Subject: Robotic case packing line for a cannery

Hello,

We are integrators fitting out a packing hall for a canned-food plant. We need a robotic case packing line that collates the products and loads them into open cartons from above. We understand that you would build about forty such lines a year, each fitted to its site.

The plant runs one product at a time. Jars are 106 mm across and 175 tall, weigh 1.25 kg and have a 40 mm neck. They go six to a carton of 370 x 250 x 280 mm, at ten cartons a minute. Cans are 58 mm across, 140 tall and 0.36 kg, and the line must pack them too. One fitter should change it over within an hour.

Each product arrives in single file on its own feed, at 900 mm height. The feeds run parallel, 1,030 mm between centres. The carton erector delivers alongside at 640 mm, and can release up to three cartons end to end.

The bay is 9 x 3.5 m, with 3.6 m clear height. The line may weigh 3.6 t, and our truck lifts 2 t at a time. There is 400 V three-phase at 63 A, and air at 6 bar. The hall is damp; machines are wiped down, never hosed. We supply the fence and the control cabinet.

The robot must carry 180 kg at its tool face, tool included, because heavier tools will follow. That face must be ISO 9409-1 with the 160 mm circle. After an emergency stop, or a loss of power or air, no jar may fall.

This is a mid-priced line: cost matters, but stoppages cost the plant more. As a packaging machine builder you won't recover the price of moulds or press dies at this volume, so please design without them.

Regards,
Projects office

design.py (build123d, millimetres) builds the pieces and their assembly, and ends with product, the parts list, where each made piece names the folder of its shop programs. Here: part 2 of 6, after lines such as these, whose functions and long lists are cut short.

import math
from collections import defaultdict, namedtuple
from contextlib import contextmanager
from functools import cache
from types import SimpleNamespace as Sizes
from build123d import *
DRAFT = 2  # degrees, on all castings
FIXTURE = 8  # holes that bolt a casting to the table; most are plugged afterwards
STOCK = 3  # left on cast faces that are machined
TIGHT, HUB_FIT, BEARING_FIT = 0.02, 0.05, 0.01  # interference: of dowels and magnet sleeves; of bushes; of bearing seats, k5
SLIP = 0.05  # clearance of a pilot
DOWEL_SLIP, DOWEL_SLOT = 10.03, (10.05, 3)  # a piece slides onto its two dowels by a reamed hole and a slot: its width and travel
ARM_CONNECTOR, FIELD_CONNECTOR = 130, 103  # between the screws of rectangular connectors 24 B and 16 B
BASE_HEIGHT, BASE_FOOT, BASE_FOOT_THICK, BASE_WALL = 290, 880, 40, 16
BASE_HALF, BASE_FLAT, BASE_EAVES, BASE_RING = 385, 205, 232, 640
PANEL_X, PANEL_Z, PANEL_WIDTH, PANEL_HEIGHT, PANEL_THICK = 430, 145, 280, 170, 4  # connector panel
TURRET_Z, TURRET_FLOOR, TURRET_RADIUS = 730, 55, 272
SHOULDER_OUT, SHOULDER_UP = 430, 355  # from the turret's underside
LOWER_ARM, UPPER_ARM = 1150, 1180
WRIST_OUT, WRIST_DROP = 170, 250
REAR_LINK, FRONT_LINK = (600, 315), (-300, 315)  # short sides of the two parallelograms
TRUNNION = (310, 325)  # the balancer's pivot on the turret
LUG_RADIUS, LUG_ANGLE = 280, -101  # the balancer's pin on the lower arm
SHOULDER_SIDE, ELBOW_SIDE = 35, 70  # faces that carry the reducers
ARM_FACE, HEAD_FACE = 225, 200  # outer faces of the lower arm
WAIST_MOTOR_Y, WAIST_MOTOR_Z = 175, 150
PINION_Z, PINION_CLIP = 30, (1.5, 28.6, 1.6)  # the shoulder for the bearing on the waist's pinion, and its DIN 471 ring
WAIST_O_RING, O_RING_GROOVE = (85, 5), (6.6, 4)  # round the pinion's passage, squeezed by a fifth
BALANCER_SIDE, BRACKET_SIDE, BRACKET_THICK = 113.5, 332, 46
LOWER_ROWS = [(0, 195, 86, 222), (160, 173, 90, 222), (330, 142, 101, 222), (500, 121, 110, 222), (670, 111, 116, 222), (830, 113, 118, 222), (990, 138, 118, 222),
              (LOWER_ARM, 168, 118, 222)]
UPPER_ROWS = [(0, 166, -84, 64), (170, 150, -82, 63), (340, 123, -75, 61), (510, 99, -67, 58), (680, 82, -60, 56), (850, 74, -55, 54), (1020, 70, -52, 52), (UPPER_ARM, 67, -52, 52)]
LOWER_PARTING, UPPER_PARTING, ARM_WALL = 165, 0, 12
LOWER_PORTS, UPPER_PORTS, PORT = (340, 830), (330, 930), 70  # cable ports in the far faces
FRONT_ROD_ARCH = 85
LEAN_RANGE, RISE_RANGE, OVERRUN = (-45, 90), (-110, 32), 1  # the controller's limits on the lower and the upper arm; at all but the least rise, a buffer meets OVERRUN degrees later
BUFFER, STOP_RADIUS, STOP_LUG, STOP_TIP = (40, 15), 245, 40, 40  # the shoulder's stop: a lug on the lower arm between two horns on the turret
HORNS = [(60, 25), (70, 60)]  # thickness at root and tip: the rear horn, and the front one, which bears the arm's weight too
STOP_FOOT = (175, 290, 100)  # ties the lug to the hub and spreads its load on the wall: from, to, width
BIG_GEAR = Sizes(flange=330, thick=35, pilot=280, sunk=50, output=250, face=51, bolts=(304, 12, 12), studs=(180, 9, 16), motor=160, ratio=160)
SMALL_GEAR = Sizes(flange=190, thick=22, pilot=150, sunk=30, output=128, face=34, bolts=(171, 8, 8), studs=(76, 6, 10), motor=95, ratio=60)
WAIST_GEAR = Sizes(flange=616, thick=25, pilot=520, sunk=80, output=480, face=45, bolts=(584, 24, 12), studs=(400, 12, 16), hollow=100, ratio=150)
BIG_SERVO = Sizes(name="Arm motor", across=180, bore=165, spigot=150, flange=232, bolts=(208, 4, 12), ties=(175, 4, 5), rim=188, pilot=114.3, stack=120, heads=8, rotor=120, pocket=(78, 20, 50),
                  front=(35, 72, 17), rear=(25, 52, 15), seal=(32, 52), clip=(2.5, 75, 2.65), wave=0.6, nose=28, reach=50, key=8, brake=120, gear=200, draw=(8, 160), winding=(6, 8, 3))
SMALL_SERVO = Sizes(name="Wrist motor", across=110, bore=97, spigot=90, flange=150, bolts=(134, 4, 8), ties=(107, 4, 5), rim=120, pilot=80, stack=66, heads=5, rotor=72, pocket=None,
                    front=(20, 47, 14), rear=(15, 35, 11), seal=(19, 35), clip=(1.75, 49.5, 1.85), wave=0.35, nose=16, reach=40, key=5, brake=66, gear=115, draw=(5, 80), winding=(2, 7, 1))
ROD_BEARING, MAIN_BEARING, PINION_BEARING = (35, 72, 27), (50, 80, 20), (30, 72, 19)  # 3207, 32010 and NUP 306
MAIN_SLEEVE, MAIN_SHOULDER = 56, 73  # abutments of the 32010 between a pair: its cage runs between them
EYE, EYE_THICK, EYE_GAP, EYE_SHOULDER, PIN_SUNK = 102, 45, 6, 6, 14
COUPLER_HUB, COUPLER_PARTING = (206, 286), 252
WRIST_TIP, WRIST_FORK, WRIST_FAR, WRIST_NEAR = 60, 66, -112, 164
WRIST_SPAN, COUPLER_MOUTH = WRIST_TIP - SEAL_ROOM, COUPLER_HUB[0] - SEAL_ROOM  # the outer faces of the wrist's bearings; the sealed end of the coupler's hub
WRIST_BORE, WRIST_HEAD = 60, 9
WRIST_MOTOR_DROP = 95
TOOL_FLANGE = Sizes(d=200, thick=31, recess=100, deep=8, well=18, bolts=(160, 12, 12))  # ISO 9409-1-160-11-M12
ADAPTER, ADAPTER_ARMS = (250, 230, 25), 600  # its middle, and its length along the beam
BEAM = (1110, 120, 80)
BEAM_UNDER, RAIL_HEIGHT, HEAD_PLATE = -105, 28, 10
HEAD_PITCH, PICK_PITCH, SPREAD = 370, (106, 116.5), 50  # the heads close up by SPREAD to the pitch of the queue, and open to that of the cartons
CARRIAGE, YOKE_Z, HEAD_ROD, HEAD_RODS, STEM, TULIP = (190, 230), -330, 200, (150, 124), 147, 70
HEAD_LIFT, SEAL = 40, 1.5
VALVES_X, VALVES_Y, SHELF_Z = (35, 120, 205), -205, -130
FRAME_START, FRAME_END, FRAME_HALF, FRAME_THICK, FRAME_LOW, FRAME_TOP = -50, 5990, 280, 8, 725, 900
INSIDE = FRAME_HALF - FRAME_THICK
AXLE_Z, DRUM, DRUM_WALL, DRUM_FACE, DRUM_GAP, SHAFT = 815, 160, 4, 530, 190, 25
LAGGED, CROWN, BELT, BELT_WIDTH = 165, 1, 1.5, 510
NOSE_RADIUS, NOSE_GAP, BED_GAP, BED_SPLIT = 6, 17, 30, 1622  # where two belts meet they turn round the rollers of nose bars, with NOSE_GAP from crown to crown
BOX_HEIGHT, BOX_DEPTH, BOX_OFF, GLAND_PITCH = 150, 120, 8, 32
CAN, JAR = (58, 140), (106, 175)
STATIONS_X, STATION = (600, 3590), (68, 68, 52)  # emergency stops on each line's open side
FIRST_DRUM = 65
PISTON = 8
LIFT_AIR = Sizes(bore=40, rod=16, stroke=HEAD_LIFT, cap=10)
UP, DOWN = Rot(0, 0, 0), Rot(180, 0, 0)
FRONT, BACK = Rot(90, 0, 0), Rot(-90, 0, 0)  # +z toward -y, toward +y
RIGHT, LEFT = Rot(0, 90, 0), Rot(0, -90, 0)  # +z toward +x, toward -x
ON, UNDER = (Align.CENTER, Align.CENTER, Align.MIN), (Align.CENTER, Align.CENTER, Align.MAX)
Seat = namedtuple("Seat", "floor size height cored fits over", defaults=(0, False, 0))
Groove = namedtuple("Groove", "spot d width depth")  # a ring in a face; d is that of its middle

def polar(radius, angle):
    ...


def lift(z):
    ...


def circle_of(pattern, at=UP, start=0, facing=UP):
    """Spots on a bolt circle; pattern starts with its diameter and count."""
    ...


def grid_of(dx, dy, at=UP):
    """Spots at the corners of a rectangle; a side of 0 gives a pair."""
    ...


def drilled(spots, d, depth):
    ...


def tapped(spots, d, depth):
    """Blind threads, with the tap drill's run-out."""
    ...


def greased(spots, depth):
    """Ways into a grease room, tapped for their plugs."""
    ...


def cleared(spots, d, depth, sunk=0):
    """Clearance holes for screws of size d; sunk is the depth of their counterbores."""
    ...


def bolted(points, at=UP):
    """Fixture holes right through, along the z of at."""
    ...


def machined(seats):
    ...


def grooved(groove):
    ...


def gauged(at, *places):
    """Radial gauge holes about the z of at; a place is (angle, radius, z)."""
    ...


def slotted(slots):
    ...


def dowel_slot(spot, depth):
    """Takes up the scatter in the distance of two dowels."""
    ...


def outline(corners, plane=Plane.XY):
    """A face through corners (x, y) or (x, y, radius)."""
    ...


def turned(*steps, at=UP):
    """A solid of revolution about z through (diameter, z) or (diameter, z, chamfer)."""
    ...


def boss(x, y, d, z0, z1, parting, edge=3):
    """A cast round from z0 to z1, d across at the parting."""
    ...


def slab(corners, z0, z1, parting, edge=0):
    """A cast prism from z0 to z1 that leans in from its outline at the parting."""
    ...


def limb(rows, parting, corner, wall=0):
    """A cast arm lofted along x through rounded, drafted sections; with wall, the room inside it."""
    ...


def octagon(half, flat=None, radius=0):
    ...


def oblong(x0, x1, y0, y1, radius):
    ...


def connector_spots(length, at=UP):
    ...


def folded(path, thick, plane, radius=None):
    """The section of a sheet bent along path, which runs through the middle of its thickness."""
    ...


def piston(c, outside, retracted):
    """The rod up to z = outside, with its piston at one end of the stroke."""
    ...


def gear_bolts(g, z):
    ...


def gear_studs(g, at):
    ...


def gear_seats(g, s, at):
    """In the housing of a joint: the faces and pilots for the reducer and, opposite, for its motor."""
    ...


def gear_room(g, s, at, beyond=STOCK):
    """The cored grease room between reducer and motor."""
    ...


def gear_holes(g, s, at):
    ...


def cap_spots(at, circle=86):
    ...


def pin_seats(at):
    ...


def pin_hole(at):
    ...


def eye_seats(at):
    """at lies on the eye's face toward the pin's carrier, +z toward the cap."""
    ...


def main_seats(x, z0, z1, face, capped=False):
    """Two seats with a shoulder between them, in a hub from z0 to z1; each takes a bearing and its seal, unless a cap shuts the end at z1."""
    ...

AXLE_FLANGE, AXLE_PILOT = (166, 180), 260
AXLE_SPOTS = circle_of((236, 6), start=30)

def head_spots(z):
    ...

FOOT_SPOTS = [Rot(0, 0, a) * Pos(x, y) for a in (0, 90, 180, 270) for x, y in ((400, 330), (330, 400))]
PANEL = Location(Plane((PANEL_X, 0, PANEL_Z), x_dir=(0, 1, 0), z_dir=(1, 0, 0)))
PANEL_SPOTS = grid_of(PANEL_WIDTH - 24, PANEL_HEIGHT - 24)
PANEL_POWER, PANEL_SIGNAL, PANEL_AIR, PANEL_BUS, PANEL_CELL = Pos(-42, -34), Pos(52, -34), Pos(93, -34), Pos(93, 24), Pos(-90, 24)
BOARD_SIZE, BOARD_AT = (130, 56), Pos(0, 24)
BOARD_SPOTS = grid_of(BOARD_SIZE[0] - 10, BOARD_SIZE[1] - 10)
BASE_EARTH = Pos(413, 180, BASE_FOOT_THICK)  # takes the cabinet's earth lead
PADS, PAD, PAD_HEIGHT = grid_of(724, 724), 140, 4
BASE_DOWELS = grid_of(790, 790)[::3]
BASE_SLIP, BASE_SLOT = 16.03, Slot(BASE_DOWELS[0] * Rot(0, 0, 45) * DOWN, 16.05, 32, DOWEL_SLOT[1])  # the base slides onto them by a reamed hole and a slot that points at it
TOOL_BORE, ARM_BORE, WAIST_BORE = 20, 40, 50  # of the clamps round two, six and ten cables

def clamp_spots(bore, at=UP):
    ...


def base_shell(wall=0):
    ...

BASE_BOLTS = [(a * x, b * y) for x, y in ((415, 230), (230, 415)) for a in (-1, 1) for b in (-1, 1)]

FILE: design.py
@cache
def base_skin():
    with BuildPart() as part:
        add(slab(oblong(*[s * BASE_FOOT / 2 for s in (-1, 1, -1, 1)], 30), PAD_HEIGHT, BASE_FOOT_THICK, PAD_HEIGHT))
        fillet(part.edges().group_by(Axis.Z)[-1], 4)
        add([pad * boss(0, 0, PAD, -STOCK, 10, 10, 1) for pad in PADS])
        add(base_shell())
        add(boss(0, 0, BASE_RING, 200, BASE_HEIGHT + STOCK, 200, 1))
        extrude(outline(oblong(-PANEL_WIDTH / 2 - 8, PANEL_WIDTH / 2 + 8, 20 - PANEL_Z, PANEL_HEIGHT / 2 + 8, 12), Plane(PANEL)), -150)
        add(slab(oblong(-BASE_HALF - 20, 14 - BASE_HALF, -115, 115, 8), 196, BASE_HEIGHT, BASE_HEIGHT), mode=Mode.SUBTRACT)  # the recess in the front wall
        add([Rot(0, 0, a) * slab(oblong(400, 426, -45, 45, 4), 30, 215, 30) for a in (135, 225)])  # the pilasters of the front corners
    return part.part


def base_room(beyond=1):
    mouth = base_shell(BASE_WALL).faces().sort_by(Axis.Z)[0]
    with BuildPart() as part:
        add(base_shell(BASE_WALL))
        extrude(mouth, beyond + PAD_HEIGHT + STOCK, taper=DRAFT)
        add(boss(0, 0, WAIST_GEAR.pilot - 4, 200, BASE_HEIGHT + STOCK + beyond, 200, 0.5))
        extrude(outline(oblong(-116, 116, -58, 58, 12), Plane(PANEL * lift(-110))), 111)
    return part.part


BASE_SEATS = [Seat(lift(BASE_HEIGHT), BASE_RING + 6, STOCK + 1, 500), Seat(lift(BASE_HEIGHT - 46), WAIST_GEAR.pilot, 46, 504, True), *[Seat(pad * DOWN, PAD + 4, STOCK + 1) for pad in PADS]]


def make_base():
    with BuildPart() as part:
        add(base_skin())
        add(base_room(), mode=Mode.SUBTRACT)
        machined(BASE_SEATS)
        bolted(BASE_BOLTS)
        tapped(gear_bolts(WAIST_GEAR, BASE_HEIGHT), 12, 24)
        drilled([lift(BASE_FOOT_THICK) * BASE_DOWELS[1]], BASE_SLIP, BASE_FOOT_THICK)
        slotted([BASE_SLOT])
        gauged(UP, (0, BASE_RING / 2 - 3, BASE_HEIGHT - 8))
        cleared([lift(BASE_FOOT_THICK) * s for s in FOOT_SPOTS], 20, BASE_FOOT_THICK, 2)
        tapped([PANEL * s for s in PANEL_SPOTS] + [BASE_EARTH], 6, 14)
    return part.part


def make_connector_panel():
    with BuildPart() as part:
        extrude(outline(oblong(-PANEL_WIDTH / 2, PANEL_WIDTH / 2, -PANEL_HEIGHT / 2, PANEL_HEIGHT / 2, 8)), PANEL_THICK)
        top = lift(PANEL_THICK)
        cleared([top * s for s in PANEL_SPOTS], 6, PANEL_THICK)
        extrude(outline(oblong(-56, 56, -17.5, 17.5, 3), Plane(PANEL_POWER)), PANEL_THICK, mode=Mode.SUBTRACT)
        drilled(connector_spots(ARM_CONNECTOR, top * PANEL_POWER), 4, PANEL_THICK)
        drilled([top * s for s in (PANEL_SIGNAL, PANEL_AIR, PANEL_CELL)], 20, PANEL_THICK)
        drilled([top * PANEL_BUS], 16, PANEL_THICK)
        drilled([top * BOARD_AT * s for s in BOARD_SPOTS], 3, PANEL_THICK)
    return part.part


def make_encoder_board():
    with BuildPart() as part:
        Box(*BOARD_SIZE, 1.6, align=ON)
        drilled([lift(1.6) * s for s in BOARD_SPOTS], 3.2, 1.6)
    return part.part


def make_cell_holder():
    """The cell comes out under the cap, with the panel shut and the encoders powered."""
    with BuildPart() as part:
        add(turned((0, -50), (18, -50, 1), (18, -8), (20, -8, 0.5), (20, 0), (26, 0), (26, 4), (23, 4), (23, 16, 1), (0, 16)))
    return part.part


def make_board_pillar():
    with BuildPart() as part:
        with BuildSketch():
            RegularPolygon(2.75, 6, major_radius=False)
        extrude(amount=12)
        Cylinder(1.5, PANEL_THICK, align=UNDER)
        drilled([lift(12)], 3, 7)
    return part.part


# ================================================================ turret and link bracket
SHOULDER = Pos(-SHOULDER_OUT, 0, SHOULDER_UP) * FRONT
SHOULDER_GEAR = SHOULDER * lift(SHOULDER_SIDE)
WAIST_MOTOR = Pos(0, WAIST_MOTOR_Y, WAIST_MOTOR_Z)
FAR_TRUNNION, NEAR_TRUNNION = 5, 222  # the faces that carry the bushes
BRACKET_SPOTS = [Pos(x, 140) for x in (-160, -55, 55, 150)]
BRACKET_DOWELS = grid_of(210, 0, Pos(-2, 140, BRACKET_SIDE))
CABLE_CLAMP, WAIST_CLAMP_SPOTS = Pos(-SHOULDER_OUT, 125, SHOULDER_UP + 207), grid_of(126, 0)
PINION_SEAT = Pos(0, WAIST_MOTOR_Y, PINION_Z) * DOWN  # a bearing carries the waist's pinion next to its mesh
WAIST_GROOVE = Groove(Pos(0, WAIST_MOTOR_Y, 5) * DOWN, sum(WAIST_O_RING), *O_RING_GROOVE)
# Under the heads of the waist's screws. The two beside the pinion go down through the motor's boss, from under its flange
BOSS_SUNK, FLOOR_SUNK = 20, 5
FLOOR_STUDS, BOSS_STUDS = ([s for s in gear_studs(WAIST_GEAR, lift(z)) if (math.hypot(s.position.X, s.position.Y - WAIST_MOTOR_Y) < BIG_SERVO.flange / 2) == covered]
                           for z, covered in ((TURRET_FLOOR - FLOOR_SUNK, False), (WAIST_MOTOR_Z - BOSS_SUNK, True)))
# The horns' faces, with +z toward the lug.
HORN_FACES = [SHOULDER * Rot(0, 0, 90 + lean + end * OVERRUN) * Pos(STOP_RADIUS, end * (STOP_LUG / 2 + BUFFER[1]), 57) * facing
              for lean, end, facing in zip(LEAN_RANGE, (-1, 1), (BACK, FRONT))]
SHOULDER_PLUGS = [SHOULDER * Pos(-205, 0, -40) * LEFT, CABLE_CLAMP * Pos(-45, -90)]  # each grease room has a plug to fill it and one to vent it
WAIST_PLUGS = grid_of(60, 0, Pos(0, WAIST_MOTOR_Y + 126, 88) * BACK)
TURRET_SEATS = [Seat(DOWN, 2 * TURRET_RADIUS + 4, STOCK + 1, 90), Seat(lift(5) * DOWN, WAIST_GEAR.output, 5, 90, True), *gear_seats(BIG_GEAR, BIG_SERVO, SHOULDER_GEAR),
                Seat(WAIST_MOTOR, BIG_SERVO.flange + 20, STOCK + 1, 90), Seat(WAIST_MOTOR * lift(-8), BIG_SERVO.pilot, 8, 90, True), Seat(PINION_SEAT * lift(-8), PINION_BEARING[1], PINION_Z + 3, 56, True),
                Seat(FRONT * Pos(0, 140, BRACKET_SIDE), (440, 84), 12),
                Seat(FRONT * Pos(*TRUNNION, FAR_TRUNNION), 90, 12), Seat(FRONT * Pos(*TRUNNION, FAR_TRUNNION - 36), 60, 36, 0, True)]


@cache
def turret_skin():
    near, far = SHOULDER_SIDE + STOCK, SHOULDER_SIDE - BIG_GEAR.motor - STOCK
    neck = [(-255, 40), (-90, 40), (-200, 170, 200), (-240, 380), (-430, 355), (-570, 225), (-400, 150, 200)]
    foot = [(-1, -80, 17), (5, -98, 6), (20, -122, 0)]  # the blend of the neck into the floor: height, rear end, spread
    cheek = [(150, 40), (262, 40), (385, 250, 80), (385, 400, 66), (235, 400, 66), (215, 180, 150)]
    with BuildPart() as part:
        add(boss(0, 0, 2 * TURRET_RADIUS, -STOCK, TURRET_FLOOR, -STOCK, 2))
        add(Solid.make_loft([outline(oblong(-240, x, -16 - out, 96 + out, 12 + out), Plane.XY.offset(TURRET_FLOOR + z)).outer_wire() for z, x, out in foot]))
        add(boss(0, WAIST_MOTOR_Y, BIG_SERVO.flange + 16, 8, WAIST_MOTOR_Z + STOCK, 8, 1))
        add(slab(oblong(-200, 200, -BRACKET_SIDE - 10, -150, 20), 14, TURRET_FLOOR - 4, 14, 4))
        add([boss(side * 190, 222, 70, 14, 40, 14) for side in (-1, 1)])  # ears for the fixture
        with Locations((0, WAIST_MOTOR_Y + 113, 64)):
            Box(110, 26, WAIST_MOTOR_Z - 66, align=ON)  # the pad of the grease plugs
        add(slab(oblong(-196, 196, -BRACKET_SIDE - 8, -BRACKET_SIDE + 46, 12), 40, 165, 40, 5))
        add(turned((0, near), (346, near), (350, near - 12), (410, near - 12, 8), (410, -60), (330, far + 16, 10), (238, far + 14), (236, far), (0, far), at=SHOULDER))
        add(FRONT * slab(neck, -98, 18, -40, 12))
        add(FRONT * slab(cheek, -50, FAR_TRUNNION - 3, -24, 6))
        add(FRONT * boss(*TRUNNION, 84, -30, FAR_TRUNNION + STOCK, -30, 1))
        for face, end, (root, tip) in zip(HORN_FACES, (1, -1), HORNS):
            extrude(outline([(-68, 0), (24, 0, 3), (24, -tip, 8), (-72, -root)], Plane(face * Pos(0, 45 * end) * FRONT)), 66, both=True)
        with Locations(SHOULDER * Pos(0, 197, -75)):
            Box(130, 20, 180)  # the pad for the cables' clamp
    return part.part


def turret_rooms(beyond=0):
    low, high = -STOCK - beyond, WAIST_MOTOR_Z + STOCK + beyond
    barrel = turned((0, -20), (374, -20, 8), (374, -54), (310, -94), (0, -94), at=SHOULDER)
    belly = turned((0, low), (62, low), (62, 27), (80, 36), (184, 36, 10), (184, 112, 10), (100, 112), (100, high), (0, high), at=Pos(0, WAIST_MOTOR_Y))  # its cone leads the bearing in
    belly -= [core_pin(s.position.X, s.position.Y, 50, 30, 120) for s in BOSS_STUDS]
    # The neck is a closed box with walls of 28 mm; its core comes out by one round hole
    neck = slab([(-215, 50, 30), (-136, 50, 12), (-232, 162, 40), (-250, 215, 12), (-338, 148, 12)], -70, -10, -40, 6) + core_pin(-266, 146, 40, -98 - beyond, -60)
    return [gear_room(BIG_GEAR, BIG_SERVO, SHOULDER_GEAR, STOCK + beyond) + barrel, belly, core_pin(0, 0, 100, low, high), FRONT * neck]


TURRET_BOLTS = [(side * x, y) for side in (-1, 1) for x, y in ((175, -260), (135, -260), (205, 222), (188, 238))] + [(-SHOULDER_OUT + x, 148) for x in (-45, 45)]


def make_turret():
    with BuildPart() as part:
        add(turret_skin())
        add(turret_rooms(1), mode=Mode.SUBTRACT)
        machined(TURRET_SEATS)
        grooved(WAIST_GROOVE)
        bolted(TURRET_BOLTS)
        gear_holes(BIG_GEAR, BIG_SERVO, SHOULDER_GEAR)
        for studs in (FLOOR_STUDS, BOSS_STUDS):
            cleared([s * lift(BOSS_SUNK) for s in studs], 16, studs[0].position.Z + BOSS_SUNK, BOSS_SUNK)
        tapped(circle_of(BIG_SERVO.bolts, WAIST_MOTOR, 45), 12, 21)
        tapped([FRONT * lift(BRACKET_SIDE) * s for s in BRACKET_SPOTS], 16, 30)
        drilled([FRONT * s for s in BRACKET_DOWELS], 10, 17)
        drilled(clamp_spots(ARM_BORE, CABLE_CLAMP), 6, 20)
        tapped([lift(TURRET_FLOOR) * s for s in WAIST_CLAMP_SPOTS], 6, 14)
        tapped(HORN_FACES, 10, 20)
        gauged(UP, (0, TURRET_RADIUS - 1, 20))
        gauged(SHOULDER, (215, 205, 5))
        greased(SHOULDER_PLUGS, 30)
        greased(WAIST_PLUGS, 44)
    return part.part


def make_waist_clamp():
    """Holds the cables in the middle of the waist's hollow."""
    with BuildPart() as part:
        extrude(outline(oblong(-75, 75, -40, 40, 20)), 20)
        drilled([lift(20)], WAIST_BORE, 20)
        cleared([lift(20) * s for s in WAIST_CLAMP_SPOTS], 6, 20)
    return part.part


BRACKET_FACE = BRACKET_SIDE + BRACKET_THICK
REAR_PIVOT = (REAR_LINK[0] - SHOULDER_OUT, REAR_LINK[1] + SHOULDER_UP)
BRACKET_PIN = Pos(*REAR_PIVOT, BRACKET_SIDE) * DOWN
BRACKET_SEATS = [Seat(Pos(-10, 140, BRACKET_SIDE) * DOWN, (430, 84), STOCK + 1), Seat(Pos(*REAR_PIVOT, BRACKET_FACE + 4), 104, STOCK + 1), *pin_seats(BRACKET_PIN),
                 Seat(Pos(*TRUNNION, NEAR_TRUNNION) * DOWN, 110, STOCK + 1, 48), Seat(Pos(*TRUNNION, NEAR_TRUNNION + 36) * DOWN, 60, 36, 48, True)]
BRACKET_SLOT = dowel_slot(BRACKET_DOWELS[0] * DOWN, 17)  # the round hole is the one nearer the trunnion
BRACKET_BOLTS = [(110, 240), (130, 300), (110, 560), (200, 500), (230, 230), (300, 410)]


@cache
def bracket_skin():
    parting = BRACKET_SIDE + 20
    plate = [(-248, 100, 10), (190, 100, 40), (372, 300, 80), (385, 410, 80), (205, 722, 50), (50, 730, 30), (50, 192, 150), (-248, 192, 10)]
    panel = [(130, 205, 14), (325, 345, 14), (325, 420, 14), (95, 640, 14), (95, 300, 30)]
    with BuildPart() as part:
        add(slab(plate, BRACKET_SIDE + 2, BRACKET_FACE, parting, 6))
        add(slab(oblong(-200, 170, 107, 176, 10), BRACKET_SIDE - STOCK, parting - 8, parting - 8))
        add(boss(*REAR_PIVOT, 100, BRACKET_SIDE - STOCK, BRACKET_FACE + 4 + STOCK, parting, 2))
        add(boss(*TRUNNION, 98, NEAR_TRUNNION - STOCK, parting - 4, parting - 4, 1))
        add(slab(panel, BRACKET_FACE - 7, BRACKET_FACE + 1, BRACKET_FACE + 1, 3), mode=Mode.SUBTRACT)
    return part.part


def bracket_room(beyond=1):
    return turned((0, NEAR_TRUNNION - STOCK - beyond), (52, NEAR_TRUNNION - STOCK - beyond), (52, BRACKET_SIDE + 14, 8), (0, BRACKET_SIDE + 14), at=Pos(*TRUNNION))


def make_link_bracket():
    with BuildPart() as part:
        add(bracket_skin())
        add(bracket_room(), mode=Mode.SUBTRACT)
        bolted(BRACKET_BOLTS)
        machined(BRACKET_SEATS)
        pin_hole(BRACKET_PIN)
        drilled([BRACKET_DOWELS[1] * DOWN], DOWEL_SLIP, BRACKET_SLOT.depth)
        slotted([BRACKET_SLOT])
        cleared([lift(BRACKET_FACE) * s for s in BRACKET_SPOTS], 16, BRACKET_THICK, 17)
    return part.part


# ================================================================ arms
LUG = polar(LUG_RADIUS, LUG_ANGLE)
LUG_PIN = Pos(*LUG, BALANCER_SIDE + EYE_THICK / 2 + EYE_GAP) * DOWN
SHOULDER_OUTPUT, ELBOW_OUTPUT = SHOULDER_SIDE + BIG_GEAR.face, ELBOW_SIDE + BIG_GEAR.face
HUB_WEB, DISH_FLOOR, WELL = 26, 174, 214
COVER_SPOTS = circle_of((240, 4), start=45)
LOWER_SEATS = [Seat(lift(SHOULDER_OUTPUT - 10) * DOWN, 310, STOCK + 1, 200), Seat(lift(SHOULDER_OUTPUT) * DOWN, BIG_GEAR.output, 10 + STOCK, 0, True, STOCK),
               Seat(Pos(LOWER_ARM, 0, ELBOW_OUTPUT - 10) * DOWN, 310, STOCK + 1, 200), Seat(Pos(LOWER_ARM, 0, ELBOW_OUTPUT) * DOWN, BIG_GEAR.output, 10 + STOCK, 0, True, STOCK),
               *pin_seats(LUG_PIN), Seat(lift(DISH_FLOOR), 268, 10, 200), Seat(Pos(LOWER_ARM, 0, AXLE_FLANGE[0]), AXLE_PILOT, 16, 200, True, 2)]
LOWER_CLAMP, UPPER_CLAMP = (Pos(x, -70, z) * DOWN * Rot(0, 0, 90) for x, z in ((LOWER_PORTS[1], 100), (UPPER_PORTS[0], -88)))  # on pads beside the ports

STEP_FROM, STEP_SLOPE = (880, 223), 0.4  # where the lower arm's near face falls to its head
RATING_PAD = (475, 45)  # the middle of the rating plate's pad
FITTING_SPOTS = grid_of(0, 75, Pos(310, 0, LOWER_ROWS[2][3]))  # for the user's hose clip


def step_face(x):
    return STEP_FROM[1] - STEP_SLOPE * (x + FIXTURE / 2 - STEP_FROM[0])


def clamp_pad(clamp, root):
    x, y, z = clamp.position
    return slab(oblong(x - 39, x + 39, y - 17, y + 17, 5), z, root, root)


@cache
def lower_arm_skin():
    (x0, z0), foot = STEP_FROM, HEAD_FACE - 3
    step = [(x0 - 80, z0), (x0 + 8, z0 - 8 * STEP_SLOPE), (x0 + (z0 - foot) / STEP_SLOPE, foot, 60), (LOWER_ARM + 10, foot), (LOWER_ARM + 10, 240), (x0 - 80, 240)]
    web = [(-150, -100), (LUG[0] - 40, LUG[1]), (LUG[0] + 40, LUG[1]), (40, -190, 80), (150, -120)]
    with BuildPart() as part:
        add(limb(LOWER_ROWS, LOWER_PARTING, 14))
        extrude(outline(step, Plane.XZ), 250, both=True, mode=Mode.SUBTRACT)
        add(boss(0, 0, 402, SHOULDER_OUTPUT - 4, ARM_FACE, LOWER_PARTING, 5))
        add(boss(0, 0, 300, SHOULDER_OUTPUT - 10 - STOCK, 100, 100, 1))
        add(boss(LOWER_ARM, 0, 350, ELBOW_OUTPUT - 6, HEAD_FACE, LOWER_PARTING, 5))
        add(boss(LOWER_ARM, 0, 300, ELBOW_OUTPUT - 10 - STOCK, 130, 130, 1))
        add(slab(web, 147, 190, LOWER_PARTING))
        add(boss(*LUG, 96, LUG_PIN.position.Z - STOCK, 197, LOWER_PARTING, 2))
        add(slab(oblong(STOP_RADIUS - 45, STOP_RADIUS + 24, -STOP_LUG / 2 - 1, STOP_LUG / 2 + 1, 5), STOP_TIP, 104, 104, 3))
        add(slab(oblong(*STOP_FOOT[:2], -STOP_FOOT[2] / 2, STOP_FOOT[2] / 2, 12), SHOULDER_OUTPUT - 4, 104, 104))
        add(clamp_pad(LOWER_CLAMP, 124))
        add(Pos(*RATING_PAD) * slab(oblong(-30, 30, -25, 25, 5), 216, ARM_FACE, 216, 1))
        for x, rim, face, floor, seat in ((0, 362, ARM_FACE, DISH_FLOOR + STOCK, SHOULDER_OUTPUT), (LOWER_ARM, 316, HEAD_FACE, AXLE_FLANGE[1], ELBOW_OUTPUT)):
            add(turned((0, seat + HUB_WEB), (WELL - 5, seat + HUB_WEB, 3), (WELL, floor), (276, floor), (rim, face + 1), (0, face + 1), at=Pos(x, 0)), mode=Mode.SUBTRACT)
    return part.part


def arm_room(rows, parting, ports, beyond):
    """The hollow of an arm, with its two ports through the far face."""
    with BuildPart() as part:
        add(limb(rows, parting, 8, ARM_WALL))
        for x in ports:
            add(boss(x, 0, PORT + 4, min(r[2] for r in rows) - beyond, parting, parting, 0.5))
    return part.part


def lower_arm_room(beyond=1):
    """It runs on as a ring through each hub."""
    head = Pos(LOWER_ARM, 0)
    with BuildPart() as part:
        add(arm_room([(70, 186, 88, 212), *LOWER_ROWS[1:6], (895, 121, 118, 214), (990, 136, 118, 190), (1070, 148, 118, 186)], LOWER_PARTING - 10, LOWER_PORTS, beyond))
        add([turned((0, 110), (372, 110, 5), (372, 206), (0, 206)), turned((0, 133), (322, 133, 4), (322, 170), (0, 170), at=head)])
        add([turned((0, 60), (264, 60), (264, 148), (384, 210), (384, 260), (0, 260)), turned((0, 60), (268, 60), (268, 150), (350, 178), (350, 260), (0, 260), at=head)], mode=Mode.SUBTRACT)
    return part.part


LOWER_BOLTS, UPPER_BOLTS = ([(x, y) for x in places for y in (-half, half)] for places, half in (((260, 420, 750, 900), 70), ((250, 410, 850, 1020), 30)))


def make_lower_arm():
    with BuildPart() as part:
        add(lower_arm_skin())
        add(lower_arm_room(), mode=Mode.SUBTRACT)
        machined(LOWER_SEATS)
        bolted(LOWER_BOLTS)
        for x, seat in ((0, SHOULDER_OUTPUT), (LOWER_ARM, ELBOW_OUTPUT)):
            cleared(gear_studs(BIG_GEAR, Pos(x, 0, seat + HUB_WEB + 4)), 16, HUB_WEB + 4, 6)
        tapped([lift(DISH_FLOOR) * s for s in COVER_SPOTS], 5, 12)
        tapped([Pos(LOWER_ARM, 0, AXLE_FLANGE[0]) * s for s in AXLE_SPOTS], 8, 17)
        pin_hole(LUG_PIN)
        tapped(FITTING_SPOTS, 5, 6)
        tapped(clamp_spots(ARM_BORE, LOWER_CLAMP), 6, 15)
        gauged(UP, (125, 199, 98))
        gauged(Pos(LOWER_ARM, 0), (0, 174, 126))
    return part.part


def make_shoulder_cover():
    with BuildPart() as part:
        add(turned((0, 0), (266, 0, 0.5), (266, 9, 1), (156, 9), (150, 14), (0, 14)))
        cleared([lift(9) * s for s in COVER_SPOTS], 5, 9, 5.5)
    return part.part


ELBOW_GEAR = lift(ELBOW_SIDE)
ELBOW_PLUGS = [Rot(0, 0, a) * Pos(173.4, 0, -20) * RIGHT for a in (90, 180)]
TIP_PLUGS = [Pos(UPPER_ARM, 0) * Rot(0, 0, a) * Pos(71, 0, -10) * RIGHT for a in (-45, 45)]  # to fill and to vent the room between the wrist's bearings
UPPER_SEATS = [*gear_seats(BIG_GEAR, BIG_SERVO, ELBOW_GEAR), *main_seats(UPPER_ARM, -WRIST_TIP, WRIST_TIP, 156)]


@cache
def upper_arm_skin():
    far = ELBOW_SIDE - BIG_GEAR.motor
    with BuildPart() as part:
        add(limb(UPPER_ROWS, UPPER_PARTING, 20))
        add(boss(0, 0, 348, far + 2, ELBOW_SIDE + STOCK, UPPER_PARTING, 2))
        add(boss(0, 0, 236, far - STOCK, -60, -60, 1))
        add(boss(UPPER_ARM, 0, 142, -WRIST_TIP - STOCK, WRIST_TIP + STOCK, UPPER_PARTING, 2))
        add(clamp_pad(UPPER_CLAMP, -68))
        add(slab(oblong(372, 432, -80, -38, 5), 55, 65, 55, 1))  # the pad of the warning plate
    return part.part


def core_pin(x, y, d, z0, z1):
    return turned((0, z0), (d, z0), (d, z1), (0, z1), at=Pos(x, y))


def upper_arm_rooms(beyond=1):
    hollow = arm_room([(110, 156, -82, 63), *UPPER_ROWS[2:7], (1095, 68, -52, 52)], UPPER_PARTING, UPPER_PORTS, beyond) - core_pin(0, 0, 328, -100, 100)
    return [hollow, gear_room(BIG_GEAR, BIG_SERVO, ELBOW_GEAR, STOCK + beyond), core_pin(UPPER_ARM, 0, MAIN_SHOULDER, -WRIST_TIP - STOCK - beyond, WRIST_TIP + STOCK + beyond)]


def make_upper_arm():
    with BuildPart() as part:
        add(upper_arm_skin())
        add(upper_arm_rooms(), mode=Mode.SUBTRACT)
        machined(UPPER_SEATS)
        bolted(UPPER_BOLTS)
        gear_holes(BIG_GEAR, BIG_SERVO, ELBOW_GEAR)
        greased(ELBOW_PLUGS, 50)
        greased(TIP_PLUGS, 40)
        tapped(clamp_spots(ARM_BORE, UPPER_CLAMP), 6, 15)
        gauged(UP, (270, 172, 55))
    return part.part


# ================================================================ levelling links
REAR_ROD_SIDE, FRONT_ROD_SIDE = BRACKET_SIDE - EYE_GAP - EYE_THICK, WRIST_NEAR + EYE_GAP  # their far faces
COUPLER_REAR_PIN = Pos(*REAR_LINK, REAR_ROD_SIDE - EYE_GAP)
COUPLER_FRONT_PIN = Pos(*FRONT_LINK, FRONT_ROD_SIDE + EYE_THICK + EYE_GAP) * DOWN
COUPLER_BOLTS = [(-130, 225), (-60, 190), (0, 110), (70, 130), (200, 190), (330, 232)]
COUPLER_PLUGS = [Rot(0, 0, a) * Pos(62, 0, COUPLER_PARTING - 10) * RIGHT for a in (230, 290)]  # to fill and to vent the room between the bearings
COUPLER_SEATS = [*main_seats(0, COUPLER_MOUTH, COUPLER_HUB[1], 136, capped=True), *pin_seats(COUPLER_REAR_PIN), *pin_seats(COUPLER_FRONT_PIN)]


@cache
def coupler_skin():
    with BuildPart() as part:
        add(slab([(0, 10), (REAR_LINK[0] - 10, REAR_LINK[1] + 22), (90, 215, 900), (FRONT_LINK[0] + 10, FRONT_LINK[1] + 10)], COUPLER_PARTING - 11, COUPLER_PARTING + 11, COUPLER_PARTING))
        for end, half in ((REAR_LINK, 28), (FRONT_LINK, 38)):
            rib = [(0, -42), (math.hypot(*end), -half), (math.hypot(*end), half), (0, 42)]
            add(Rot(0, 0, math.degrees(math.atan2(end[1], end[0]))) * slab(rib, COUPLER_PARTING - 20, COUPLER_PARTING + 19, COUPLER_PARTING, 6))
        add(boss(0, 0, 124, COUPLER_MOUTH - STOCK, COUPLER_HUB[1] + STOCK, COUPLER_PARTING, 1))
        add(boss(*REAR_LINK, 96, 222, COUPLER_REAR_PIN.position.Z + STOCK, COUPLER_PARTING, 2))
        add(boss(*FRONT_LINK, 100, COUPLER_FRONT_PIN.position.Z - STOCK, 276, COUPLER_PARTING, 2))
    return part.part


def coupler_rooms(beyond=1):
    return [core_pin(0, 0, MAIN_SHOULDER, COUPLER_MOUTH - STOCK - beyond, COUPLER_HUB[1] + STOCK + beyond)]


def make_coupler():
    with BuildPart() as part:
        add(coupler_skin())
        add(coupler_rooms(), mode=Mode.SUBTRACT)
        machined(COUPLER_SEATS)
        bolted(COUPLER_BOLTS)
        tapped(cap_spots(lift(COUPLER_HUB[1]), 96), 5, 11)
        greased(COUPLER_PLUGS, 32)
        pin_hole(COUPLER_REAR_PIN)
        pin_hole(COUPLER_FRONT_PIN)
    return part.part


def rod_eyes(length):
    """Each rod hangs inside its first carrier and outside its second."""
    return [lift(EYE_THICK) * DOWN, Pos(length, 0)]


def rod_seats(length):
    return [seat for eye in rod_eyes(length) for seat in eye_seats(eye)]


@cache
def rod_skin(length, arch):
    middle = EYE_THICK / 2
    if arch:
        shank = [(-20, -18), (78, -arch - 30, 90), (length - 78, -arch - 30, 90), (length + 20, -18), (length - 22, 18), (length - 104, 30 - arch, 40), (104, 30 - arch, 40), (22, 18)]
    else:
        shank = [(0, -46), (190, -29, 500), (length, -27), (length, 27), (190, 29, 500), (0, 46)]
    with BuildPart() as part:
        add(slab(shank, 3, EYE_THICK - 3, middle, 7))
        for x in (0, length):
            add(boss(x, 0, EYE + 2, -STOCK, EYE_THICK + STOCK, middle, 1))
    return part.part


def rod_rooms(length, beyond=1):
    return [core_pin(x, 0, 56, -STOCK - beyond, EYE_THICK + STOCK + beyond) for x in (0, length)]


def rod_bolts(length, arch):
    return [(x, -arch) for x in (110, 150, 300, length - 300, length - 150, length - 110)]


def level_rod(length, arch):
    with BuildPart() as part:
        add(rod_skin(length, arch))
        add(rod_rooms(length), mode=Mode.SUBTRACT)
        machined(rod_seats(length))
        bolted(rod_bolts(length, arch))
        tapped([s for eye in rod_eyes(length) for s in cap_spots(eye * lift(EYE_THICK))], 5, 11)
    return part.part


def make_rear_rod():
    return level_rod(LOWER_ARM, 0)


def make_front_rod():
    return level_rod(UPPER_ARM, FRONT_ROD_ARCH)


# ================================================================ wrist
WRIST_GEAR = Pos(-WRIST_OUT, -WRIST_MOTOR_DROP - SMALL_GEAR.motor) * FRONT
WRIST_PIN, WRIST_SEAT = Pos(*FRONT_LINK, WRIST_NEAR), 84  # the near cheek's inner face
WRIST_PLUGS = grid_of(50, 0, Pos(-WRIST_OUT, -136, -124) * DOWN)
WRIST_CLAMP = Pos(-45, -85, WRIST_FAR + 3) * DOWN * Rot(0, 0, 90)
WRIST_STOP = Rot(0, 0, -RISE_RANGE[1] - OVERRUN) * Pos(75, -68.8 - BUFFER[1]) * BACK  # a ledge between the cheeks, whose buffer meets the upper arm's underside
WRIST_SEATS = [*gear_seats(SMALL_GEAR, SMALL_SERVO, WRIST_GEAR), *pin_seats(WRIST_PIN), Seat(lift(WRIST_NEAR), 116, STOCK + 1, 40), Seat(lift(WRIST_FAR) * DOWN, 116, STOCK + 1, 40),
               Seat(lift(WRIST_SEAT - 1), WRIST_BORE, WRIST_NEAR - WRIST_SEAT + 1, 48, True), Seat(lift(-WRIST_FORK + 4) * DOWN, WRIST_BORE, -WRIST_FAR - WRIST_FORK + 4, 48, True)]


@cache
def wrist_skin():
    low, high = -WRIST_MOTOR_DROP - SMALL_GEAR.motor, -WRIST_MOTOR_DROP
    plate = [(-268, -178, 24), (-130, -178, 40), (72, -36, 50), (52, 52, 50), (-262, 372, 40), (-350, 345, 40), (-316, 120, 300)]
    cheek = [(-190, -170), (-90, -170, 30), (62, -40, 50), (52, 62, 46), (-50, 62, 46), (-92, -104), (-190, -104)]
    ledge = [(-62, -104), (-62, -184), *[tuple((WRIST_STOP * Pos(x, 0, z)).position)[:2] for x, z in ((24, -24), (24, 0), (-45, 0))]]
    with BuildPart() as part:
        add(turned((0, STOCK), (208, STOCK), (210, -4), (244, -4, 5), (244, low - high - 13, 2), (206, low - high - 13, 2), (204, low - high + 3), (156, low - high + 3),
                   (154, low - high - STOCK), (0, low - high - STOCK), at=WRIST_GEAR))
        extrude(outline(ledge), 25, both=True)
        add(slab(plate, 118, WRIST_NEAR - 4, 136, 7))
        add(slab(oblong(-WRIST_OUT - 45, -WRIST_OUT + 45, -182, -102, 8), -124, -108, -108))  # the pad of the grease plugs
        add(slab(oblong(-250, -96, -164, -116, 14), 40, 130, 40))
        add(slab(cheek, WRIST_FAR + 3, -WRIST_FORK - 8, -90))
        add(boss(0, 0, 104, WRIST_FAR - STOCK, -WRIST_FORK, -90, 1))
        add(boss(0, 0, 104, WRIST_SEAT, WRIST_NEAR + STOCK, 136, 1))
        add(boss(*FRONT_LINK, 100, 116, WRIST_NEAR + STOCK, 136, 2))
    return part.part


def wrist_rooms(beyond=1):
    belly = turned((0, -32), (200, -32, 6), (200, -72, 6), (0, -72), at=WRIST_GEAR)  # leaves a floor of 4 under the holes of the motor's screws
    return [gear_room(SMALL_GEAR, SMALL_SERVO, WRIST_GEAR, STOCK + beyond) + belly, core_pin(0, 0, WRIST_BORE - 8, WRIST_FAR - STOCK - beyond, WRIST_NEAR + STOCK + beyond)]


WRIST_BOLTS = [(-290, 200), (-200, 230), (-120, 160), (-280, 20), (-150, 20), (-60, 100), (-230, 300)]
WRIST_SIDE_BOLTS = [(-WRIST_OUT + x, z) for x, z in (polar(112, a) for a in (0, 45, 135, 180, 225))]

def make_wrist():
    with BuildPart() as part:
        add(wrist_skin())
        add(wrist_rooms(), mode=Mode.SUBTRACT)
        machined(WRIST_SEATS)
        bolted(WRIST_BOLTS)
        bolted(WRIST_SIDE_BOLTS, FRONT)
        gear_holes(SMALL_GEAR, SMALL_SERVO, WRIST_GEAR)
        pin_hole(WRIST_PIN)
        greased(WRIST_PLUGS, 32)
        tapped(head_spots(WRIST_NEAR), 5, 15)
        tapped(clamp_spots(TOOL_BORE, WRIST_CLAMP), 6, 15)
        tapped([WRIST_STOP], 10, 19)
        gauged(WRIST_GEAR, (200, 122, -20))
    return part.part


def tool_spots(at):
    """Eleven screws; the first place of the twelve is the dowel's."""
    return circle_of(TOOL_FLANGE.bolts, at)[1:]


def make_tool_flange():
    """z = 0 is the tool's face; the reducer lies toward -z."""
    f, sunk = TOOL_FLANGE, 5
    with BuildPart() as part:
        add(turned((0, -f.well), (f.recess - 4, -f.well), (f.recess - 4, -f.deep), (f.recess, -f.deep), (f.recess, 0, 0.8), (f.d - 0.03, 0, 1), (f.d - 0.03, -f.thick, 3),
                   (SMALL_GEAR.output, -f.thick, 0.8), (SMALL_GEAR.output, sunk - f.thick), (0, sunk - f.thick)))
        cleared(gear_studs(SMALL_GEAR, lift(-f.well)), 10, f.thick)
        tapped(tool_spots(UP), 12, 21)
        drilled([Pos(f.bolts[0] / 2, 0)], 12, 16)
        gauged(UP, (200, f.d / 2, -15))
    return part.part


# ================================================================ balancer
def make_balancer():
    """About its trunnions; the rod comes out toward -x."""
    half = (NEAR_TRUNNION - FAR_TRUNNION) / 2 - 5.2
    with BuildPart() as part:
        add(turned((0, 400), (186, 400, 22), (186, -215), (150, -215), (150, -290, 8), (104, -290), (104, -345, 6), (50.1, -345), (50.1, 200), (0, 200), at=RIGHT))
        extrude(outline(octagon(half, 62, 8), Plane.YZ.offset(-235)), 300)
        Cylinder(25 - SLIP / 2, 2 * half + 66)
        drilled([Pos(-345, 0) * LEFT], 50.1, 545)
        with Locations(Pos(-170, half, 0) * BACK):
            Cylinder(22, 24, align=ON)  # gauge and filling valve
    return part.part


def make_balancer_rod():
    """About its eye, which takes a pivot's bearing from -z."""
    outside, cap = ROD_BEARING[1], lift(-EYE_THICK / 2) * DOWN
    with BuildPart() as part:
        Cylinder(EYE / 2, EYE_THICK)
        add(turned((0, 40), (42, 40), (42, 75), (50, 75, 2), (50, 560, 2), (0, 560), at=RIGHT))
        drilled([cap], outside, EYE_THICK - EYE_SHOULDER)
        drilled([cap], outside - 10, EYE_THICK)
        drilled(cap_spots(cap), 5, 12)
    return part.part


# ================================================================ gripper
# The beam hangs from the adapter's arms by screws from above, clear of the wrist: the gripper comes off whole, and the valves stay on the arm.
BEAM_SPOTS, BEAM_DOWELS = grid_of(350, 96) + grid_of(470, 96), grid_of(410, 96)[::3]
ADAPTER_SLOT = dowel_slot(BEAM_DOWELS[0] * lift(-ADAPTER[2]) * DOWN, 14)
RAIL_SPOTS = [Pos(x, 0) for x in (-105, 105)]
BLOCK_SPOTS, LIFT_SPOTS, YOKE_SPOTS = grid_of(96, 60), grid_of(0, 160), grid_of(0, 70)
ROD_SPOTS = grid_of(*HEAD_RODS)
PICK_SPOTS = [Pos(x * PICK_PITCH[0], y * PICK_PITCH[1] / 2) for x in (-1, 0, 1) for y in (-1, 1)]
SHELF_SPOTS = [Pos(x, -103) for x in (50, 110)]
SPREAD_X, SPREAD_Y, SPREAD_Z, SPREAD_LUG = 320, -80, -68, 40
SPREAD_SPOTS = [Pos(0, -20, z) * FRONT for z in (-15, -115)]
CARRIAGE_TOP = BEAM_UNDER - RAIL_HEIGHT
ADAPTER_CLAMP = Pos(-268, 0) * Rot(0, 0, 90)
SHELF_LIP = -268
SWITCHES = [Pos(x, SHELF_LIP - 1.5, SHELF_Z - 28) * FRONT for x in VALVES_X]
PICKER = STEM + 2 * SEAL  # from the picker plate to a gripping head


def rail_at(end):
    return Pos(end * (HEAD_PITCH - SPREAD / 2), 0, BEAM_UNDER) * DOWN


def spread_at(end):
    return Pos(end * SPREAD_X, SPREAD_Y, SPREAD_Z) * (RIGHT if end > 0 else LEFT)


def spread_spots(at=UP):
    """They pass through the end caps, one above the rod and one below."""
    return [at * Pos(x, 0) * s for x, s in zip((-14.5, 14.5), SPREAD_SPOTS)]


def make_adapter():
    length, width, thick = ADAPTER
    quarter = [(ADAPTER_ARMS / 2, BEAM[1] / 2, 8), (length / 2, BEAM[1] / 2, 20), (length / 2, width / 2, 12)]
    half = quarter + [(-x, y, r) for x, y, r in quarter[::-1]]
    with BuildPart() as part:
        extrude(outline(half + [(-x, -y, r) for x, y, r in half], Plane.XY.offset(-thick)), thick)
        drilled([UP], 25, thick)
        drilled([Pos(TOOL_FLANGE.bolts[0] / 2, 0)], 12, thick)
        cleared(tool_spots(lift(-thick) * DOWN), 12, thick, 12.5)
        cleared(BEAM_SPOTS, 8, thick)
        drilled(BEAM_DOWELS[1:], DOWEL_SLIP, thick)
        slotted([ADAPTER_SLOT])
        tapped(SHELF_SPOTS, 6, 12)
        tapped(clamp_spots(TOOL_BORE, ADAPTER_CLAMP), 6, 15)
    return part.part


def make_pilot():
    d = TOOL_FLANGE.recess - SLIP
    with BuildPart() as part:
        add(turned((0, -16), (25 + HUB_FIT, -16, 1), (25 + HUB_FIT, 0), (d, 0, 0.5), (d, 7, 1), (0, 7)))
    return part.part


def beam_section():
    """Outline and hollows of the extrusion, about its middle."""
    w, h = BEAM[1] / 2, BEAM[2] / 2
    top = [(x + dx, h - dz) for x in (30, 12, -12, -30) for dx, dz in ((4, 0), (4, 6), (-4, 6), (-4, 0))]
    side = [(w - dy, z + dz) for z in (-27,) for dy, dz in ((0, -4), (6, -4), (6, 4), (0, 4))]
    outer = [(w, -h), *side, (w, h), *top, (-w, h), *[(-y, z) for y, z in side[::-1]], (-w, -h)]
    hollow = [(7, -34), (36, -34), (36, 28), (7, 28)]
    return outer, [hollow, [(-y, z) for y, z in hollow[::-1]]]


def make_beam():
    outer, hollows = beam_section()
    section = Plane.YZ.offset(-BEAM[0] / 2).shift_origin((-BEAM[0] / 2, 0, BEAM_UNDER + BEAM[2] / 2))
    with BuildPart() as part:
        extrude(outline(outer, section), BEAM[0])
        for hollow in hollows:
            extrude(outline(hollow, section), BEAM[0], mode=Mode.SUBTRACT)
        tapped([lift(-ADAPTER[2]) * s for s in BEAM_SPOTS], 8, 22)
        drilled([lift(-ADAPTER[2]) * s for s in BEAM_DOWELS], 10, 22)
        tapped([rail_at(end) * s for end in (-1, 1) for s in RAIL_SPOTS] + grid_of(50, 0, rail_at(0)), 6, 16)
        tapped([s * lift(-40) for end in (-1, 1) for s in spread_spots(spread_at(end))], 5, 12)
    return part.part


def make_guide_rail():
    """A wide profile rail on z = 0, with an end stop at each end."""
    with BuildPart() as part:
        extrude(outline([(-21, 0), (21, 0), (21, 5), (18, 8), (21, 11), (21, 15), (-21, 15), (-21, 11), (-18, 8), (-21, 5)], Plane.YZ), 125, both=True)
        with Locations(*grid_of(120 + SPREAD + 6, 0, lift(15))):
            Box(6, 20, 6, align=ON)
        cleared([lift(15) * s for s in RAIL_SPOTS], 6, 15, 7)
    return part.part


def make_guide_block():
    with BuildPart() as part:
        with Locations(lift(3)):
            Box(120, 80, RAIL_HEIGHT - 3, align=ON)
        extrude(outline([(-21.05, 0), (21.05, 0), (21.05, 5), (18.05, 8), (21.05, 11), (21.05, 15.05), (-21.05, 15.05), (-21.05, 11), (-18.05, 8), (-21.05, 5)], Plane.YZ), 60,
                both=True, mode=Mode.SUBTRACT)
        drilled([lift(RAIL_HEIGHT) * s for s in BLOCK_SPOTS], 6, 13)
    return part.part


def make_fixed_block():
    with BuildPart() as part:
        Box(120, 80, RAIL_HEIGHT, align=ON)
        tapped([lift(RAIL_HEIGHT) * s for s in BLOCK_SPOTS], 6, 13)
        cleared(grid_of(50, 0, lift(RAIL_HEIGHT)), 6, RAIL_HEIGHT, 14)
    return part.part


def cheek_spots(end, out=0):
    return [Pos(end * (CARRIAGE[0] / 2 + out), y, -HEAD_PLATE / 2) * (RIGHT if end > 0 else LEFT) for y in (-60, 60)]


def lug_spots(end, z):
    return grid_of(0, 24, Pos(end * SPREAD_LUG, SPREAD_Y, z) * DOWN)


def make_carriage_plate():
    with BuildPart() as part:
        Box(*CARRIAGE, HEAD_PLATE, align=UNDER)
        cleared(BLOCK_SPOTS + LIFT_SPOTS, 6, HEAD_PLATE)
        cleared(lug_spots(-1, -HEAD_PLATE) + lug_spots(1, -HEAD_PLATE), 5, HEAD_PLATE)
        tapped(cheek_spots(-1) + cheek_spots(1), 5, 12)
    return part.part


def make_carriage_cheek():
    """Upright across the beam; x across, y up."""
    half = CARRIAGE[1] / 2
    with BuildPart() as part:
        extrude(outline([(-half, 0, 3), (-half, -125, 12), (-half + 45, -170, 12), (half - 45, -170, 12), (half, -125, 12), (half, 0, 3)]), 6)
        for x in (-52, 52):
            extrude(outline(oblong(x - 36, x + 36, -112, -34, 10)), 6, mode=Mode.SUBTRACT)
        cleared(grid_of(120, 0, Pos(0, -HEAD_PLATE / 2, 6)), 5, 6)
    return part.part


def make_spread_lug():
    height = SPREAD_Z - CARRIAGE_TOP
    with BuildPart() as part:
        Box(16, 35, height + 14, align=ON)
        tapped(grid_of(0, 24, DOWN), 5, 12)
        cleared([Pos(8, 0, height) * RIGHT], 6, 16)
    return part.part


def make_lift_cylinder():
    """A guided cylinder that hangs from z = 0."""
    with BuildPart() as part:
        extrude(outline(oblong(-35, 35, -95, 95, 6), Plane.XY.offset(-130)), 130)
        drilled([lift(-130) * DOWN * Pos(0, y) for y in (-58, 0, 58)], 16.1, 124)
        drilled([lift(LIFT_AIR.cap - 130) * DOWN], LIFT_AIR.bore + 0.1, HEAD_LIFT + PISTON + 0.2)
        drilled(LIFT_SPOTS, 6, 14)
    return part.part


def make_lift_slide():
    low = YOKE_Z - CARRIAGE_TOP + HEAD_PLATE
    with BuildPart() as part:
        with Locations(lift(low)):
            Box(60, 140, 12, align=ON)
            with Locations(*[Pos(0, y) for y in (-58, 58)]):
                Cylinder(8, -low - 55, align=ON)
        add(lift(-130) * DOWN * piston(LIFT_AIR, -low - 135, False))
        drilled([lift(low) * DOWN * s for s in YOKE_SPOTS], 6, 12)
    return part.part


def make_yoke_plate():
    with BuildPart() as part:
        extrude(outline(oblong(-88, 88, -75, 75, 12), Plane.XY.offset(-HEAD_PLATE)), HEAD_PLATE)
        cleared(ROD_SPOTS + YOKE_SPOTS, 6, HEAD_PLATE)
    return part.part


def make_picker_plate():
    with BuildPart() as part:
        extrude(outline(oblong(-136, 136, -86, 86, 10), Plane.XY.offset(-HEAD_PLATE)), HEAD_PLATE)
        cleared(ROD_SPOTS, 6, HEAD_PLATE)
        cleared(PICK_SPOTS, 12, HEAD_PLATE)
        drilled([UP], 12, HEAD_PLATE)
    return part.part


def make_picker_stem():
    """A thick tube from z = 0 down, faced for its seals and tapped at both ends; the air goes through it."""
    with BuildPart() as part:
        Cylinder(11, STEM, align=UNDER)
        drilled([UP], 10, STEM)
        drilled([UP, lift(-STEM) * DOWN], 12, 20)
    return part.part


def make_air_fitting():
    with BuildPart() as part:
        with BuildSketch():
            RegularPolygon(8.5, 6, major_radius=False)
        extrude(amount=8)
        add(turned((4, -24), (12, -24, 1), (12, 8), (13, 8), (13, 26, 1), (6, 26), (6, 12), (4, 12)))
        drilled([lift(12)], 4, 36)
    return part.part


def make_manifold():
    with BuildPart() as part:
        add(turned((0, -9), (12, -9, 1), (12, 0), (40, 0, 1), (40, 26, 1), (0, 26)))
    return part.part


def make_tulip():
    """A bottle gripping head: air swells its sleeve round the neck."""
    with BuildPart() as part:
        add(turned((4, 14), (12, 14, 1), (12, 0), (34, 0, 2), (56, -14), (56, -TULIP + 12), (64, -TULIP), (58, -TULIP), (39.94, -TULIP + 16), (39.94, -25), (4, -25)))
    return part.part


def valve_spots(x, z):
    return grid_of(0, 60, Pos(x, VALVES_Y, z) * DOWN)


def make_valve_shelf():
    with BuildPart() as part:
        extrude(folded([(-92, 1.5), (-135, 1.5), (-135, SHELF_Z - 1.5), (SHELF_LIP, SHELF_Z - 1.5), (SHELF_LIP, SHELF_Z - 50)], 3, Plane.YZ.offset(-10)), 260)
        extrude(outline([(-11, -91), (-11, -103), (20, -103, 5), (50, -91)]), 3, mode=Mode.SUBTRACT)
        cleared([lift(3) * s for s in SHELF_SPOTS], 6, 3)
        cleared([s for x in VALVES_X for s in valve_spots(x, SHELF_Z - 3)], 5, 3)
        drilled([Pos(x, VALVES_Y, SHELF_Z) for x in VALVES_X], 32, 3)
        drilled(SWITCHES, 16.5, 3)
    return part.part


def make_pressure_switch():
    """Its hose and its lead go in at the neck."""
    with BuildPart() as part:
        extrude(outline(oblong(-28, 28, -22, 22, 4)), 28)
        add(turned((0, -10), (16, -10, 0.5), (16, 0), (0, 0)))
    return part.part


def make_valve_block():
    with BuildPart() as part:
        extrude(outline(oblong(-30, 30, -45, 45, 4)), 105)
        with Locations(Pos(0, -15, 105)):
            Cylinder(22, 22, align=ON)
        drilled(grid_of(0, 60, DOWN), 5, 12)
    return part.part


def make_jar():
    d, h = JAR
    with BuildPart() as part:
        add(turned((0, 0), (d, 0, 6), (d, h - 74), (d - 8, h - 60), (d - 28, h - 50), (44, h - 44), (40, h - 38), (40, h, 2), (0, h)))
    return part.part


def make_can():
    d, h = CAN
    with BuildPart() as part:
        add(turned((0, 0), (d, 0, 3), (d, h - 14), (d - 8, h - 4), (d - 8, h), (d - 12, h), (d - 12, h - 4), (0, h - 4)))
    return part.part


# ================================================================ collating lines: frame, legs, belts
# Pieces that lie against a side frame have x along the line, y up (from the floor or their axle) and z outward.
LEG_SPOTS = grid_of(54, 90, Pos(0, AXLE_Z - 20))
POST_SPOTS = grid_of(0, 110, Pos(0, AXLE_Z - 10))
PORTAL_SPOTS = grid_of(90, 0, Pos(0, AXLE_Z + 15)) + [Pos(0, AXLE_Z - 60)]
FEED_SPOTS = [Pos(x, y, BOX_OFF + BOX_DEPTH) for x, y in ((-32, 0), (66, -22), (66, 22))]  # on a field box: motor power; 24 and 48 V, fieldbus, stop circuit and safe torque off; air
BED_TABS = 480
BED_SPOTS = grid_of(BED_TABS, 66, Pos(0, AXLE_Z))
BEARING_SPOTS, SQUARE_SPOTS, PRESSED_SUNK = circle_of((76, 3), start=90), grid_of(70, 70), 9.5  # housings PF205 and F205
SQUARE_SCREW = 10  # the F205 takes M10
BRACKET_FOOT, STATION_SPOTS = grid_of(30, 0, Pos(0, -35)), grid_of(STATION[0] + 26, 0)
TIE_BAR, TIE_BARS = (30, 40), grid_of(0, 114, Pos(-30, AXLE_Z))  # their edges stand 4 mm off the belt, and guard its nip
GEARBOX_OUT, GEARBOX_WIDTH, GEARBOX_SUNK, MOTOR_OFFSET = 50, 95, 13, 58
NOSE = ((DRUM_GAP - NOSE_GAP) / 2, LAGGED / 2 - NOSE_RADIUS)  # the axis of a nose bar's rollers, from its drum's
NOSE_SCREWS, NOSE_REBATE = ((59, 73), (79, 58)), (68, 69.5)
NOSE_AXLE, NOSE_WEB, NOSE_PITCH, NOSE_ROLLS, CARRIER = 6, 4, 65, 8, (12, 12.5)
CARRIER_SPOTS = [Pos(NOSE_REBATE[0] + CARRIER[0] / 2, NOSE_REBATE[1], k * NOSE_PITCH) * BACK for k in (-3.5, -1.5, 1.5, 3.5)]
COVER, COVER_SCREWS = (110, 5), (-46, 46)
GUARD, GUARD_GAP, NIP_GAP, NIP_ANGLE = 2, 3, 5, 40  # a take-up's guard: sheet, gaps to the roller and to the belt, which comes up from the drum at NIP_ANGLE
AXLE_END = INSIDE - GUARD
JACK_BLOCK, JACK_DROP = (48, 20, 16), 70
JACK_SPOTS = grid_of(30, 0, Pos(0, -JACK_DROP))
MOTOR_FACE = 75 - FRAME_HALF - GEARBOX_OUT - GEARBOX_WIDTH / 2  # where its cable goes in


def box_lugs(box, at=UP):
    return grid_of(box.length + 26, 0, at)


def box_earth(box):
    """The frame's earth screw, beside its field box."""
    return Pos(box.x + box.length / 2 + 25, box.z + 45)


def box_holes(box):
    return box_lugs(box, Pos(box.x, box.z)) + [box_earth(box)]


def gland_places(box):
    """Along the box and out from the frame, column by column."""
    return [(GLAND_PITCH * (k - (box.columns - 1) / 2), out) for k in range(box.columns) for out in box.rows]


def gearbox_spots(hand=1):
    return grid_of(0, 110, Pos(55 * hand, 0))


def drums(line):
    """The idler and the driven drum of each belt."""
    return list(zip((FIRST_DRUM, *(x + DRUM_GAP for x in line.drives)), line.drives))
